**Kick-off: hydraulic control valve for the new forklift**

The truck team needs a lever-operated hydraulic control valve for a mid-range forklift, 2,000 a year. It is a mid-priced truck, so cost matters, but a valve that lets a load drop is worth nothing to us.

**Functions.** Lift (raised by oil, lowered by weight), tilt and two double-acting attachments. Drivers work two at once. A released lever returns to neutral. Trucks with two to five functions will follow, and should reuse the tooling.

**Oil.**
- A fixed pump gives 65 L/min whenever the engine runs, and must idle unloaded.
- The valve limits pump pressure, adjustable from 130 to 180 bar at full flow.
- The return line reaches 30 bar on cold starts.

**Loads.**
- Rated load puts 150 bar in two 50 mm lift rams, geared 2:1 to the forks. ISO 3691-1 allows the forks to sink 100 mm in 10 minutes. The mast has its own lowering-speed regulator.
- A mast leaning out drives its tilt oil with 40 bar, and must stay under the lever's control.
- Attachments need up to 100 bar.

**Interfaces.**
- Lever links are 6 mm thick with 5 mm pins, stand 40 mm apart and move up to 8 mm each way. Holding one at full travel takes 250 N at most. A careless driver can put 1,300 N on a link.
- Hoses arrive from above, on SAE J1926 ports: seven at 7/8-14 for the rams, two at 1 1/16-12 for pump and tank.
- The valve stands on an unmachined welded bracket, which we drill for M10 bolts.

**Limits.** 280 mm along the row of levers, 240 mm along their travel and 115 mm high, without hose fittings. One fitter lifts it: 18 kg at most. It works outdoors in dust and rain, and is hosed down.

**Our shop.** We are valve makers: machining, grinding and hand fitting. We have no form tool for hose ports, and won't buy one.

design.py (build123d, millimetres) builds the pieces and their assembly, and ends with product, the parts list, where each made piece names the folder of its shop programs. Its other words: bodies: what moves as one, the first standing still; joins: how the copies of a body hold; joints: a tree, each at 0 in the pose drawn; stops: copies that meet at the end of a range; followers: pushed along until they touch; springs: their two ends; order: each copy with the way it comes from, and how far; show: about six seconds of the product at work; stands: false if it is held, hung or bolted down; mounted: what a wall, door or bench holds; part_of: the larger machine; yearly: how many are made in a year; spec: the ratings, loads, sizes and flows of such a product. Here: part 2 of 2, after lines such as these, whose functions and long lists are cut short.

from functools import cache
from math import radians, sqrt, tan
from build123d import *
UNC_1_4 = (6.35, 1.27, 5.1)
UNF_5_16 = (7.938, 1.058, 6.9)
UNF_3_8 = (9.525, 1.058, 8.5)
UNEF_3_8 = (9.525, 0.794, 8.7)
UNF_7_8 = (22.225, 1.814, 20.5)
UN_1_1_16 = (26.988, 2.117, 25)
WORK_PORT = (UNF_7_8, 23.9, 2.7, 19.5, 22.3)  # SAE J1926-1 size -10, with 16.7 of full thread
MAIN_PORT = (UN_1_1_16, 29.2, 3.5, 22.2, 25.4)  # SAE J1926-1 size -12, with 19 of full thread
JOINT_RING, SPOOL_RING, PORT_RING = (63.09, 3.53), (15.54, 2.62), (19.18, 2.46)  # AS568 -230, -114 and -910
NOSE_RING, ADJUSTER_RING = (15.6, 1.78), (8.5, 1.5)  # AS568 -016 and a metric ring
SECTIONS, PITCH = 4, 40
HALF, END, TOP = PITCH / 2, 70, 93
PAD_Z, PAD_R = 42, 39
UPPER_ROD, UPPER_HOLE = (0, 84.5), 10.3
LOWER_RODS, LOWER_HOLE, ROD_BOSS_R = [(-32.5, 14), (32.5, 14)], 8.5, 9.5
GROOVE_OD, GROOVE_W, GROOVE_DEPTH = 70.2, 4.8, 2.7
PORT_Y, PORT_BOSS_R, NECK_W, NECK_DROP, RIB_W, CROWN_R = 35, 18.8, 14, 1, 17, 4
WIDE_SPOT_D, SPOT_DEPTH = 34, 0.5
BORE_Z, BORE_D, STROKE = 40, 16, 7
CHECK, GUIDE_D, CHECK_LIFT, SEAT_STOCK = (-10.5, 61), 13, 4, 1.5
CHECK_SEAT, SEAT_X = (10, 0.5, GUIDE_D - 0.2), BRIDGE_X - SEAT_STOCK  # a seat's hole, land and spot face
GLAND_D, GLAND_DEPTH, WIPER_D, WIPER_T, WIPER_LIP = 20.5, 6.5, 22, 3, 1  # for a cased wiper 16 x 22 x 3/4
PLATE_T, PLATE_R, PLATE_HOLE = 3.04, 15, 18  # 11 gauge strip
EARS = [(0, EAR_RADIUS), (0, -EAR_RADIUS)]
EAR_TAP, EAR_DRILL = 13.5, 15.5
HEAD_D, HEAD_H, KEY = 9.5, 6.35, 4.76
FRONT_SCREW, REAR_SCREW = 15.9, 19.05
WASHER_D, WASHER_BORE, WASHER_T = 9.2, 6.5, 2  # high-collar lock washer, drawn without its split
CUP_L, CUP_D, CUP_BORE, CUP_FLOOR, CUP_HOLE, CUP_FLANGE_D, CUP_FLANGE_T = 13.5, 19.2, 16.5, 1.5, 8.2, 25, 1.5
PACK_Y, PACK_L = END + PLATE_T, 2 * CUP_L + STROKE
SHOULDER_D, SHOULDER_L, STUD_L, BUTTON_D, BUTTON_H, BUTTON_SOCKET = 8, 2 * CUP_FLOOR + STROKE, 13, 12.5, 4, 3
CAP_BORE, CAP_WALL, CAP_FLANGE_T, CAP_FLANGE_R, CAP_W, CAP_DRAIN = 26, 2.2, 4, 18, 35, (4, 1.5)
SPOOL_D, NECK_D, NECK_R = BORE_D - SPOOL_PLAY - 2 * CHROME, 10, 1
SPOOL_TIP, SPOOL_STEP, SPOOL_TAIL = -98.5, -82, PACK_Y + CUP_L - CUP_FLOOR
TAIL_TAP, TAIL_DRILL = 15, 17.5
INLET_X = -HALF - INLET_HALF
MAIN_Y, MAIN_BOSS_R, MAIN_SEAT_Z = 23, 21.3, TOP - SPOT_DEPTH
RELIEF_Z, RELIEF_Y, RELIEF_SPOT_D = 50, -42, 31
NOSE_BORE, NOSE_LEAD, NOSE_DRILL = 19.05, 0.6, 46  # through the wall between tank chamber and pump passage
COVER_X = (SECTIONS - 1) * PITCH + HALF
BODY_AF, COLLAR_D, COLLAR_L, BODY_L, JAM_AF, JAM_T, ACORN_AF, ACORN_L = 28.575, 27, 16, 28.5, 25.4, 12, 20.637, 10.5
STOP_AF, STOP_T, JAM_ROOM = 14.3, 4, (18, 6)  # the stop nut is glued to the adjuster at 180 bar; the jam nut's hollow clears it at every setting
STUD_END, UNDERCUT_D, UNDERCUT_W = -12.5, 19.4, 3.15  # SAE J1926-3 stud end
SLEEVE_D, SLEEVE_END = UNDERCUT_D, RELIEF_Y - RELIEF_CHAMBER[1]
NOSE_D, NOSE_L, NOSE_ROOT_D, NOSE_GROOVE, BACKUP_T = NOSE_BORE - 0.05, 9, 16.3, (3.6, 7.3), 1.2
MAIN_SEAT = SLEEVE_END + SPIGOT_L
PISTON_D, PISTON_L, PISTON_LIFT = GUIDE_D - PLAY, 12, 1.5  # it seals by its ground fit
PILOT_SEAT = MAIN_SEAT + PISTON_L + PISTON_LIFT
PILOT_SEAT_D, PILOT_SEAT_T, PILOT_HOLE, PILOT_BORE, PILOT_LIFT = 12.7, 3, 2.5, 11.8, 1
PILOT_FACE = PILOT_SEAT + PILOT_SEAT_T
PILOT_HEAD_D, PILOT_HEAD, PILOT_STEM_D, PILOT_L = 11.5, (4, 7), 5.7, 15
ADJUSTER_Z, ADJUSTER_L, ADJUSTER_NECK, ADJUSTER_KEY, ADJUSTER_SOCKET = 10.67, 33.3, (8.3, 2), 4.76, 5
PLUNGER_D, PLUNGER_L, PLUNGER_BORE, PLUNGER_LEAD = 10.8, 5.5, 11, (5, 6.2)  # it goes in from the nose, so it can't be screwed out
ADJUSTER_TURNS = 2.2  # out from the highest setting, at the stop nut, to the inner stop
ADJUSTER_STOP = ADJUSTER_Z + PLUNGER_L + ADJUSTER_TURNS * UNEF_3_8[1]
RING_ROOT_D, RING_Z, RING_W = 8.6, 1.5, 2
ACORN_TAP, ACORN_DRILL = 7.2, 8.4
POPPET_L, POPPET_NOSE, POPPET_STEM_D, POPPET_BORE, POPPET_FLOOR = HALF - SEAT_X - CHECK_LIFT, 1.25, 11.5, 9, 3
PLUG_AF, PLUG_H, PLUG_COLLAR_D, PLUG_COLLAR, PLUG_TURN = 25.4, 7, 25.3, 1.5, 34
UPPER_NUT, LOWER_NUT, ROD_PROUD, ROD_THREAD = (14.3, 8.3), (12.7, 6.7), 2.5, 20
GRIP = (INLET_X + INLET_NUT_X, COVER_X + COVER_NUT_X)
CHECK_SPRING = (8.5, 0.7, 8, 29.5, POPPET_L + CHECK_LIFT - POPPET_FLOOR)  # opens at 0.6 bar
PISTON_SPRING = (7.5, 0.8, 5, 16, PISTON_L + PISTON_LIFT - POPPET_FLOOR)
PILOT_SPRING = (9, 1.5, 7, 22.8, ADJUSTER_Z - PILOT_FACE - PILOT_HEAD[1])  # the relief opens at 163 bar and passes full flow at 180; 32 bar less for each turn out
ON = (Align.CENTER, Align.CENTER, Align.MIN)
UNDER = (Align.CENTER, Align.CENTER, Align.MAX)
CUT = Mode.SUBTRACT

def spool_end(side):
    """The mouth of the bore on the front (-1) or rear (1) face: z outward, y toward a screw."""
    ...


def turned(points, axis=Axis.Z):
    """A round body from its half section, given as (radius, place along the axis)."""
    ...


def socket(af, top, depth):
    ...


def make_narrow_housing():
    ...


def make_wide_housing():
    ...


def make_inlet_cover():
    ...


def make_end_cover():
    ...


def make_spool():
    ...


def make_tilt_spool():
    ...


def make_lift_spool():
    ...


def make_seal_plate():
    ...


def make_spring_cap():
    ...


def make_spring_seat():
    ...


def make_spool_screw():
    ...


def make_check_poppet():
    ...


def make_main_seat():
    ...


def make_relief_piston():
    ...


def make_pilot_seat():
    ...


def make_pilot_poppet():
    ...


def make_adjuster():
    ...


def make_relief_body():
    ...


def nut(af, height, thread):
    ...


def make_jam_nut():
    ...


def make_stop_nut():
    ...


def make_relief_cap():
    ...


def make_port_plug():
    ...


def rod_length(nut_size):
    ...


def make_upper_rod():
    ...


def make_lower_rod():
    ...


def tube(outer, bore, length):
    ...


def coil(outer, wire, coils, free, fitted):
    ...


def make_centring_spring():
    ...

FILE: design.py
def make_check_spring():
    return coil(*CHECK_SPRING)


def make_piston_spring():
    return coil(*PISTON_SPRING)


def make_pilot_spring():
    return coil(*PILOT_SPRING)


# Bought parts
def o_ring(bore, cord):
    return Torus((bore + cord) / 2, cord / 2)

def wiper():
    r = SPOOL_D / 2
    return turned([(r + 0.2, -WIPER_T), (WIPER_D / 2, -WIPER_T), (WIPER_D / 2, 0), (PLATE_HOLE / 2 - 0.2, 0), (PLATE_HOLE / 2 - 0.4, WIPER_LIP), (r - 0.1, WIPER_LIP)])


def socket_screw(length):
    with BuildPart() as part:
        Cylinder(HEAD_D / 2, HEAD_H, align=ON)
        fillet(part.edges().group_by(Axis.Z)[-1], 0.7)
        Cylinder(UNC_1_4[0] / 2, length, align=UNDER)
        chamfer(part.edges().group_by(Axis.Z)[0], 0.6)
        add(socket(KEY, HEAD_H, 3.5), mode=CUT)
    return part.part


# Places
STATIONS = [Pos(X=i * PITCH) for i in range(SECTIONS)]
FRONTS, REARS = ([s * spool_end(side) for s in STATIONS] for side in (-1, 1))
CHECKS = [s * Location((SEAT_X, *CHECK), (0, 90, 0)) for s in STATIONS]
JOINTS = [Location((i * PITCH - HALF - GROOVE_DEPTH / 2, 0, PAD_Z), (0, 90, 0)) for i in range(SECTIONS + 1)]
RELIEF = Location((INLET_X, RELIEF_Y, RELIEF_Z), (90, 0, 0))
PLUG = Location((0, PORT_Y, TOP), (0, 0, PLUG_TURN))
FLIP = Rot(X=180)


def on_rod(x, place, way=1):
    return Location((x, *place), (0, 90 * way, 0))


if __name__ == "__main__":
    narrow, double, plate, cap, seat = make_narrow_housing(), make_spool(), make_seal_plate(), make_spring_cap(), make_spring_seat()
    spool_screw, centring, check, check_spring = make_spool_screw(), make_centring_spring(), make_check_poppet(), make_check_spring()
    lower_rod, upper_nut, lower_nut = make_lower_rod(), nut(*UPPER_NUT, UNF_3_8), nut(*LOWER_NUT, UNF_5_16)
    front_screw, rear_screw, washer = socket_screw(FRONT_SCREW), socket_screw(REAR_SCREW), tube(WASHER_D, WASHER_BORE, WASHER_T)
    joint_ring, spool_ring, port_ring, scraper = o_ring(*JOINT_RING), o_ring(*SPOOL_RING), o_ring(*PORT_RING), wiper()
    front_ears = [end * Pos(*ear, PLATE_T) for end in FRONTS for ear in EARS]
    rear_ears = [end * Pos(*ear, PLATE_T + CAP_FLANGE_T) for end in REARS for ear in EARS]
    cups = [Pos(Z=PLATE_T), Pos(Z=PLATE_T + PACK_L) * FLIP]
    assembly = Compound(children=[
        Pos(X=INLET_X) * make_inlet_cover(),  # Inlet cover-1
        *[s * narrow for s in STATIONS[:-1]],  # Narrow housing
        STATIONS[-1] * make_wide_housing(),  # Wide housing-1
        Pos(X=COVER_X) * make_end_cover(),  # End cover-1
        *[joint * joint_ring for joint in JOINTS],  # Joint O-ring
        on_rod(sum(GRIP) / 2, UPPER_ROD) * make_upper_rod(),  # Upper rod-1
        *[on_rod(sum(GRIP) / 2, place) * lower_rod for place in LOWER_RODS],  # Lower rod
        *[on_rod(x, UPPER_ROD, way) * Rot(Z=10) * upper_nut for x, way in zip(GRIP, (-1, 1))],  # Upper nut
        *[on_rod(x, place, way) * lower_nut for x, way in zip(GRIP, (-1, 1)) for place in LOWER_RODS],  # Lower nut
        Pos(Z=BORE_Z) * make_lift_spool(),  # Lift spool-1
        STATIONS[1] * Pos(Z=BORE_Z) * make_tilt_spool(),  # Tilt spool-1
        *[s * Pos(Z=BORE_Z) * double for s in STATIONS[2:]],  # Spool
        *[end * Pos(Z=-(GLAND_DEPTH + WIPER_T) / 2) * spool_ring for end in FRONTS + REARS],  # Spool O-ring
        *[end * scraper for end in FRONTS + REARS],  # Wiper
        *[end * plate for end in FRONTS + REARS],  # Seal plate
        *[ear * washer for ear in front_ears + rear_ears],  # Lock washer
        *[ear * Pos(Z=WASHER_T) * front_screw for ear in front_ears],  # Plate screw
        *[ear * Pos(Z=WASHER_T) * rear_screw for ear in rear_ears],  # Cap screw
        *[end * cup * seat for cup in cups for end in REARS],  # Spring seat
        *[end * Pos(Z=PLATE_T + CUP_FLANGE_T) * centring for end in REARS],  # Centring spring
        *[end * Pos(Z=SPOOL_TAIL + SHOULDER_L - END) * spool_screw for end in REARS],  # Spool screw
        *[end * Pos(Z=PLATE_T) * cap for end in REARS],  # Spring cap
        *[place * check for place in CHECKS],  # Check poppet
        *[place * Pos(Z=POPPET_FLOOR) * check_spring for place in CHECKS],  # Check spring
        RELIEF * Rot(Z=40) * make_relief_body(),  # Relief body-1
        RELIEF * Pos(Z=SLEEVE_END) * make_main_seat(),  # Main seat-1
        RELIEF * Pos(Z=SLEEVE_END - NOSE_GROOVE[0] - BACKUP_T) * tube(NOSE_BORE, NOSE_ROOT_D, BACKUP_T),  # Back-up ring-1
        RELIEF * Pos(Z=SLEEVE_END - (sum(NOSE_GROOVE) + BACKUP_T) / 2) * o_ring(*NOSE_RING),  # Nose O-ring-1
        RELIEF * Pos(Z=MAIN_SEAT) * make_relief_piston(),  # Relief piston-1
        RELIEF * Pos(Z=MAIN_SEAT + POPPET_FLOOR) * make_piston_spring(),  # Piston spring-1
        RELIEF * Pos(Z=PILOT_SEAT) * make_pilot_seat(),  # Pilot seat-1
        RELIEF * Pos(Z=PILOT_FACE) * make_pilot_poppet(),  # Pilot poppet-1
        RELIEF * Pos(Z=PILOT_FACE + PILOT_HEAD[1]) * make_pilot_spring(),  # Pilot spring-1
        RELIEF * Pos(Z=ADJUSTER_Z) * make_adjuster(),  # Adjuster-1
        RELIEF * Pos(Z=ADJUSTER_Z + RING_Z + RING_W / 2) * o_ring(*ADJUSTER_RING),  # Adjuster O-ring-1
        RELIEF * Location((0, 0, BODY_L), (0, 0, 20)) * make_stop_nut(),  # Stop nut-1
        RELIEF * Location((0, 0, BODY_L), (0, 0, 10)) * make_jam_nut(),  # Jam nut-1
        RELIEF * Location((0, 0, BODY_L + JAM_T), (0, 0, 35)) * make_relief_cap(),  # Relief cap-1
        PLUG * make_port_plug(),  # Port plug-1

        *[port * Pos(Z=-PORT_RING[1] / 2) * port_ring for port in (RELIEF, PLUG)],  # Port O-ring
    ])

YELLOW = "#e8c257 paint"
X, Y, Z = [1, 0, 0], [0, 1, 0], [0, 0, 1]
LEFT, FRONT = [-1, 0, 0], [0, -1, 0]
NUMBERS = range(1, SECTIONS + 1)
HOUSINGS = ["Narrow housing-1", "Narrow housing-2", "Narrow housing-3", "Wide housing-1"]
SPOOLS = ["Lift spool-1", "Tilt spool-1", "Spool-1", "Spool-2"]


def made(name, material, finish, *threads):
    return {name: {"folder": name.lower().replace(" ", "_"), "material": material, "finish": finish, "threads": list(threads)}}


def thread(size, male, start, stop, place=Location()):
    """A thread along the z axis of a place."""
    return {"male": male, "d": size[0], "pitch": size[1], "from": list(along(place, start)), "to": list(along(place, stop))}


def along(place, z):
    return (place * Pos(Z=z)).position


def housing_threads(seal_face):
    return [*[thread(UNC_1_4, False, 0, -EAR_TAP, spool_end(side) * Pos(*ear)) for side in (-1, 1) for ear in EARS],
            *[thread(UNF_7_8, False, 0, -WORK_PORT[3], Pos(0, y, seal_face)) for y in (-PORT_Y, PORT_Y)]]


def rod_threads(size, nut_size):
    return [thread(size, True, way * rod_length(nut_size) / 2, way * (rod_length(nut_size) / 2 - ROD_THREAD)) for way in (-1, 1)]


def ring(size):
    return {"bought": f"ORING {size[0]}x{size[1]}", "material": "rubber NBR", "finish": "black rubber"}


def fastener(name, *threads):
    return {"bought": name, "material": "steel", "finish": YELLOW, "threads": list(threads)}


def put(way, travel, *copies):
    return [{"put": [copy], "from": way, "travel": travel} for copy in copies]


def section_steps(n):
    front, rear, screws = n, n + SECTIONS, (2 * n - 1, 2 * n)
    return [{"put": [HOUSINGS[n - 1]]}, *put(Y, 180, SPOOLS[n - 1]),
            *put(Y, 60, f"Spool O-ring-{rear}", f"Wiper-{rear}", f"Seal plate-{rear}", f"Spring seat-{front}", f"Centring spring-{n}", f"Spring seat-{rear}",
                 f"Spool screw-{n}", f"Spring cap-{n}", *[f"Lock washer-{k + 2 * SECTIONS}" for k in screws], *[f"Cap screw-{k}" for k in screws]),
            *put(FRONT, 50, f"Spool O-ring-{front}", f"Wiper-{front}", f"Seal plate-{front}", *[f"Lock washer-{k}" for k in screws], *[f"Plate screw-{k}" for k in screws]),
            *put(X, 40, f"Check poppet-{n}", f"Check spring-{n}", f"Joint O-ring-{n + 1}")]

def slide(name, place, axis, travel, **more):
    return {"name": name, "type": "slide", "on": "frame", "moves": name, "at": list(place.position), "axis": axis, "range": travel, **more}


def screw(name, on, turns, **more):
    return {**slide(name, RELIEF, FRONT, [0, 360 * turns], **more), "type": "screw", "on": on, "pitch": UNEF_3_8[1]}


def port(n, side):
    return [(n - 1) * PITCH, side * PORT_Y, TOP - 8]


PUMP, DRAIN = [INLET_X, -MAIN_Y, TOP - 8], [INLET_X, MAIN_Y, TOP - 8]
CAP_TURNS = 5
TAIL = Location((0, SPOOL_TAIL, 0), (-90, 0, 0))

product = {
    "name": "Four-spool sectional hydraulic control valve",
    "yearly": 2000,
    "pieces": {
        **made("Inlet cover", "cast iron", YELLOW, thread(UNF_7_8, False, 0, STUD_END, Pos(X=-INLET_X) * RELIEF),
               *[thread(UN_1_1_16, False, 0, -MAIN_PORT[3], Pos(0, y, MAIN_SEAT_Z)) for y in (-MAIN_Y, MAIN_Y)]),
        **made("Narrow housing", "cast iron", YELLOW, *housing_threads(TOP)),
        **made("Wide housing", "cast iron", YELLOW, *housing_threads(TOP - SPOT_DEPTH)),
        **made("End cover", "cast iron", YELLOW),
        **made("Upper rod", "alloy steel 42CrMo4", YELLOW, *rod_threads(UNF_3_8, UPPER_NUT)),
        **made("Lower rod", "alloy steel 42CrMo4", YELLOW, *rod_threads(UNF_5_16, LOWER_NUT)),
        **made("Spool", "case-hardening steel 16MnCr5", "chrome", thread(UNC_1_4, False, 0, -TAIL_TAP, TAIL)),
        **made("Tilt spool", "case-hardening steel 16MnCr5", "chrome", thread(UNC_1_4, False, 0, -TAIL_TAP, TAIL)),
        **made("Lift spool", "case-hardening steel 16MnCr5", "chrome", thread(UNC_1_4, False, 0, -TAIL_TAP, TAIL)),
        **made("Seal plate", "steel DC01", YELLOW),
        **made("Spring cap", "aluminium A380", YELLOW),
        **made("Spring seat", "free-cutting steel 11SMnPb30", "zinc steel"),
        **made("Spool screw", "bolt steel 23MnB4", "blackened steel", thread(UNC_1_4, True, -SHOULDER_L - 1.5, -SHOULDER_L - STUD_L)),
        **made("Centring spring", "spring steel", "steel"),
        **made("Check poppet", "bearing steel 100Cr6", "steel"),
        **made("Check spring", "spring steel", "steel"),
        **made("Relief body", "steel C45", YELLOW, thread(UNF_7_8, True, -UNDERCUT_W, STUD_END), thread(UNEF_3_8, False, BODY_L, ADJUSTER_STOP)),
        **made("Main seat", "bearing steel 100Cr6", "steel"),
        **made("Relief piston", "bearing steel 100Cr6", "steel"),
        **made("Piston spring", "spring steel", "steel"),
        **made("Pilot seat", "bearing steel 100Cr6", "steel"),
        **made("Pilot poppet", "bearing steel 100Cr6", "steel"),
        **made("Pilot spring", "spring steel", "steel"),
        **made("Adjuster", "free-cutting steel 11SMnPb30", "blackened steel", thread(UNEF_3_8, True, PLUNGER_L + ADJUSTER_NECK[1], ADJUSTER_L)),
        **made("Stop nut", "free-cutting steel 11SMnPb30", "blackened steel", thread(UNEF_3_8, False, 0, STOP_T)),
        **made("Jam nut", "free-cutting steel 11SMnPb30", YELLOW, thread(UNEF_3_8, False, JAM_ROOM[1], JAM_T)),
        **made("Relief cap", "free-cutting steel 11SMnPb30", YELLOW, thread(UNEF_3_8, False, 0, ACORN_TAP)),
        **made("Port plug", "free-cutting steel 11SMnPb30", YELLOW, thread(UNF_7_8, True, -UNDERCUT_W, STUD_END)),
        "Upper nut": fastener("hex nut 3/8-24 UNF grade 8", thread(UNF_3_8, False, 0, UPPER_NUT[1])),
        "Lower nut": fastener("hex nut 5/16-24 UNF grade 8", thread(UNF_5_16, False, 0, LOWER_NUT[1])),
        "Plate screw": fastener("socket cap screw 1/4-20 x 5/8", thread(UNC_1_4, True, 0, -FRONT_SCREW)),
        "Cap screw": fastener("socket cap screw 1/4-20 x 3/4", thread(UNC_1_4, True, 0, -REAR_SCREW)),
        "Lock washer": fastener("high-collar spring lock washer 1/4"),
        "Wiper": {"bought": "cased rod wiper 16 x 22 x 3/4", "material": "rubber NBR", "finish": "black rubber"},
        "Joint O-ring": ring(JOINT_RING),
        "Spool O-ring": ring(SPOOL_RING),
        "Port O-ring": ring(PORT_RING),
        "Nose O-ring": ring(NOSE_RING),
        "Back-up ring": {"bought": "back-up ring for AS568 -016, 90 Shore", "material": "rubber NBR", "finish": "black rubber"},
        "Adjuster O-ring": ring(ADJUSTER_RING),
    },
    "bodies": {
        "frame": ["Inlet cover-1"],
        **{f"spool {n}": [SPOOLS[n - 1], f"Spool screw-{n}"] for n in NUMBERS},
        **{f"inner seat {n}": [f"Spring seat-{n}"] for n in NUMBERS},
        **{f"outer seat {n}": [f"Spring seat-{n + SECTIONS}"] for n in NUMBERS},
        **{f"check {n}": [f"Check poppet-{n}"] for n in NUMBERS},
        "relief piston": ["Relief piston-1"],
        "pilot": ["Pilot poppet-1"],
        "adjuster": ["Adjuster-1", "Adjuster O-ring-1", "Stop nut-1"],
        "jam nut": ["Jam nut-1"],
        "relief cap": ["Relief cap-1"],
    },
    "joins": [["Pilot seat-1", "Relief body-1", "press"], ["Main seat-1", "Relief body-1", "press"], ["Stop nut-1", "Adjuster-1", "glue"],
              *[[f"Spool screw-{n}", SPOOLS[n - 1], "glue"] for n in NUMBERS]],  # locking compound in the thread
    "joints": [
        *[slide(f"spool {n}", REARS[n - 1], Y, [-STROKE, STROKE]) for n in NUMBERS],  # only the truck's lever keeps a spool from turning
        *[slide(f"inner seat {n}", REARS[n - 1], Y, [0, STROKE]) for n in NUMBERS],
        *[slide(f"outer seat {n}", REARS[n - 1], Y, [-STROKE, 0]) for n in NUMBERS],
        *[slide(f"check {n}", CHECKS[n - 1], X, [0, CHECK_LIFT], holds_by="load") for n in NUMBERS],
        slide("relief piston", RELIEF, FRONT, [0, PISTON_LIFT], holds_by="load"),
        slide("pilot", RELIEF, FRONT, [0, PILOT_LIFT], holds_by="load"),
        screw("adjuster", "frame", ADJUSTER_TURNS, after={"relief cap": 360 * CAP_TURNS, "jam nut": 90}, holds_by=["Jam nut-1", "Relief body-1"]),  # 180 to 110 bar
        screw("jam nut", "adjuster", 0.25, after={"relief cap": 360 * CAP_TURNS}),
        screw("relief cap", "adjuster", CAP_TURNS, comes_out=True),
    ],
    "followers": [
        *[{"joint": f"inner seat {n}", "between": [f"Spring seat-{n}", SPOOLS[n - 1]], "toward": -1} for n in NUMBERS],
        *[{"joint": f"outer seat {n}", "between": [f"Spring seat-{n + SECTIONS}", f"Spool screw-{n}"], "toward": 1} for n in NUMBERS],
    ],
    "stops": [
        *[{"joint": f"spool {n}", "at": STROKE, "between": [SPOOLS[n - 1], f"Spring seat-{n}"]} for n in NUMBERS],
        *[{"joint": f"spool {n}", "at": -STROKE, "between": [f"Spool screw-{n}", f"Spring seat-{n + SECTIONS}"]} for n in NUMBERS],
        *[{"joint": f"{seat} seat {n}", "at": at, "between": [f"Spring seat-{n}", f"Spring seat-{n + SECTIONS}"]}
          for n in NUMBERS for seat, at in (("inner", STROKE), ("outer", -STROKE))],
        *[{"joint": f"check {n}", "at": 0, "between": [f"Check poppet-{n}", HOUSINGS[n - 1]]} for n in NUMBERS],
        *[{"joint": f"check {n}", "at": CHECK_LIFT, "between": [f"Check poppet-{n}", (HOUSINGS + ["End cover-1"])[n]]} for n in NUMBERS],
        {"joint": "relief piston", "at": 0, "between": ["Relief piston-1", "Main seat-1"]},
        {"joint": "relief piston", "at": PISTON_LIFT, "between": ["Relief piston-1", "Pilot seat-1"]},
        {"joint": "pilot", "at": 0, "between": ["Pilot poppet-1", "Pilot seat-1"]},
        {"joint": "adjuster", "at": 0, "between": ["Stop nut-1", "Relief body-1"]},
        {"joint": "adjuster", "at": 360 * ADJUSTER_TURNS, "between": ["Adjuster-1", "Relief body-1"]},
    ],
    "springs": [
        *[{"copy": f"Centring spring-{n}", "from": [f"inner seat {n}", along(REARS[n - 1], PLATE_T + CUP_FLANGE_T)],
           "to": [f"outer seat {n}", along(REARS[n - 1], PLATE_T + PACK_L - CUP_FLANGE_T)]} for n in NUMBERS],
        *[{"copy": f"Check spring-{n}", "from": [f"check {n}", along(CHECKS[n - 1], POPPET_FLOOR)], "to": ["frame", along(CHECKS[n - 1], HALF - SEAT_X)]} for n in NUMBERS],
        {"copy": "Piston spring-1", "from": ["relief piston", along(RELIEF, MAIN_SEAT + POPPET_FLOOR)], "to": ["frame", along(RELIEF, PILOT_SEAT)]},
        {"copy": "Pilot spring-1", "from": ["pilot", along(RELIEF, PILOT_FACE + PILOT_HEAD[1])], "to": ["adjuster", along(RELIEF, ADJUSTER_Z)]},
    ],
    "order": [
        {"group": "adjuster", "steps": [{"put": ["Adjuster-1"]}, *put(Y, 10, "Adjuster O-ring-1")]},
        {"group": "nose", "steps": [{"put": ["Main seat-1"]}, *put(Y, 10, "Back-up ring-1", "Nose O-ring-1")]},
        {"group": "relief", "steps": [{"put": ["Relief body-1"]}, *put(Y, 90, "@adjuster", "Pilot spring-1", "Pilot poppet-1"),
                                      *put(Y, 50, "Pilot seat-1", "Piston spring-1", "Relief piston-1", "Port O-ring-1", "@nose")]},
        *[{"group": f"section {n}", "steps": section_steps(n)} for n in NUMBERS],
        {"put": ["Inlet cover-1"]}, *put(FRONT, 55, "@relief"),
        *put(X, 50, "Joint O-ring-1", "Upper rod-1", "Lower rod-1", "Lower rod-2"),
        *put(LEFT, 20, "Upper nut-1", "Lower nut-1", "Lower nut-2"),
        *put(X, 220, *[f"@section {n}" for n in NUMBERS], "End cover-1"),
        *put(X, 25, "Lower nut-3", "Lower nut-4", "Upper nut-2"),
        *put(Z, 25, "Port O-ring-2", "Port plug-1"),
        *put(FRONT, 20, "Stop nut-1", "Jam nut-1", "Relief cap-1"),  # once the relief is set
    ],
    "show": [
        {"move": {"spool 1": -STROKE, "check 1": CHECK_LIFT}, "seconds": 0.7},
        {"move": {"spool 1": STROKE, "check 1": 0}, "seconds": 0.9},
        {"move": {"spool 1": 0, "spool 2": -STROKE, "check 2": CHECK_LIFT}, "seconds": 0.7},
        {"move": {"spool 2": STROKE}, "seconds": 0.9},
        {"move": {"spool 2": 0, "check 2": 0, "spool 3": -STROKE, "check 3": CHECK_LIFT}, "seconds": 0.7},
        {"move": {"spool 3": STROKE, "spool 4": -STROKE, "check 4": CHECK_LIFT}, "seconds": 0.9},
        {"move": {"spool 3": 0, "check 3": 0, "spool 4": STROKE}, "seconds": 0.9},
        {"move": {"check 4": 0, "pilot": 0.1, "relief piston": 0.4}, "seconds": 0.2},
        {"move": {"spool 4": 0, "pilot": 0, "relief piston": 0}, "seconds": 0.6},
    ],
    "stands": False,
    "mounted": ["Inlet cover-1", "End cover-1"],
    "part_of": "forklift truck",
    "spec": {
        "mates": [["Narrow housing-2", "7/8-14"], ["Wide housing-1", "7/8-14"], ["Inlet cover-1", "1 1/16-12"]],
        "loads": [*[{"in": copy, "bar": 207} for copy in ("Inlet cover-1", "Narrow housing-2", "Wide housing-1")], {"joint": "spool 2", "newtons": 1500}],
        "flows": [{"of": "oil", "bar": 207, "in": source, "out": sink, "open": opened, "shut": shut, "bore": bore} for bore, source, sink, opened, shut in [
            (9.8, PUMP, DRAIN, {"spool 2": 0}, {"spool 2": STROKE}),
            (9.8, PUMP, port(1, -1), {"spool 1": -STROKE, "check 1": CHECK_LIFT}, {"spool 1": 0, "check 1": CHECK_LIFT}),
            (4, port(1, -1), DRAIN, {"spool 1": STROKE}, {"spool 1": 0}),  # lowering is throttled: 75 L/min under a load of 100 bar
            (9.8, PUMP, port(4, 1), {"spool 4": STROKE, "check 4": CHECK_LIFT}, {"spool 4": 0, "check 4": CHECK_LIFT}),
            (9.8, port(4, 1), DRAIN, {"spool 4": -STROKE}, {"spool 4": 0})]],
    },
}
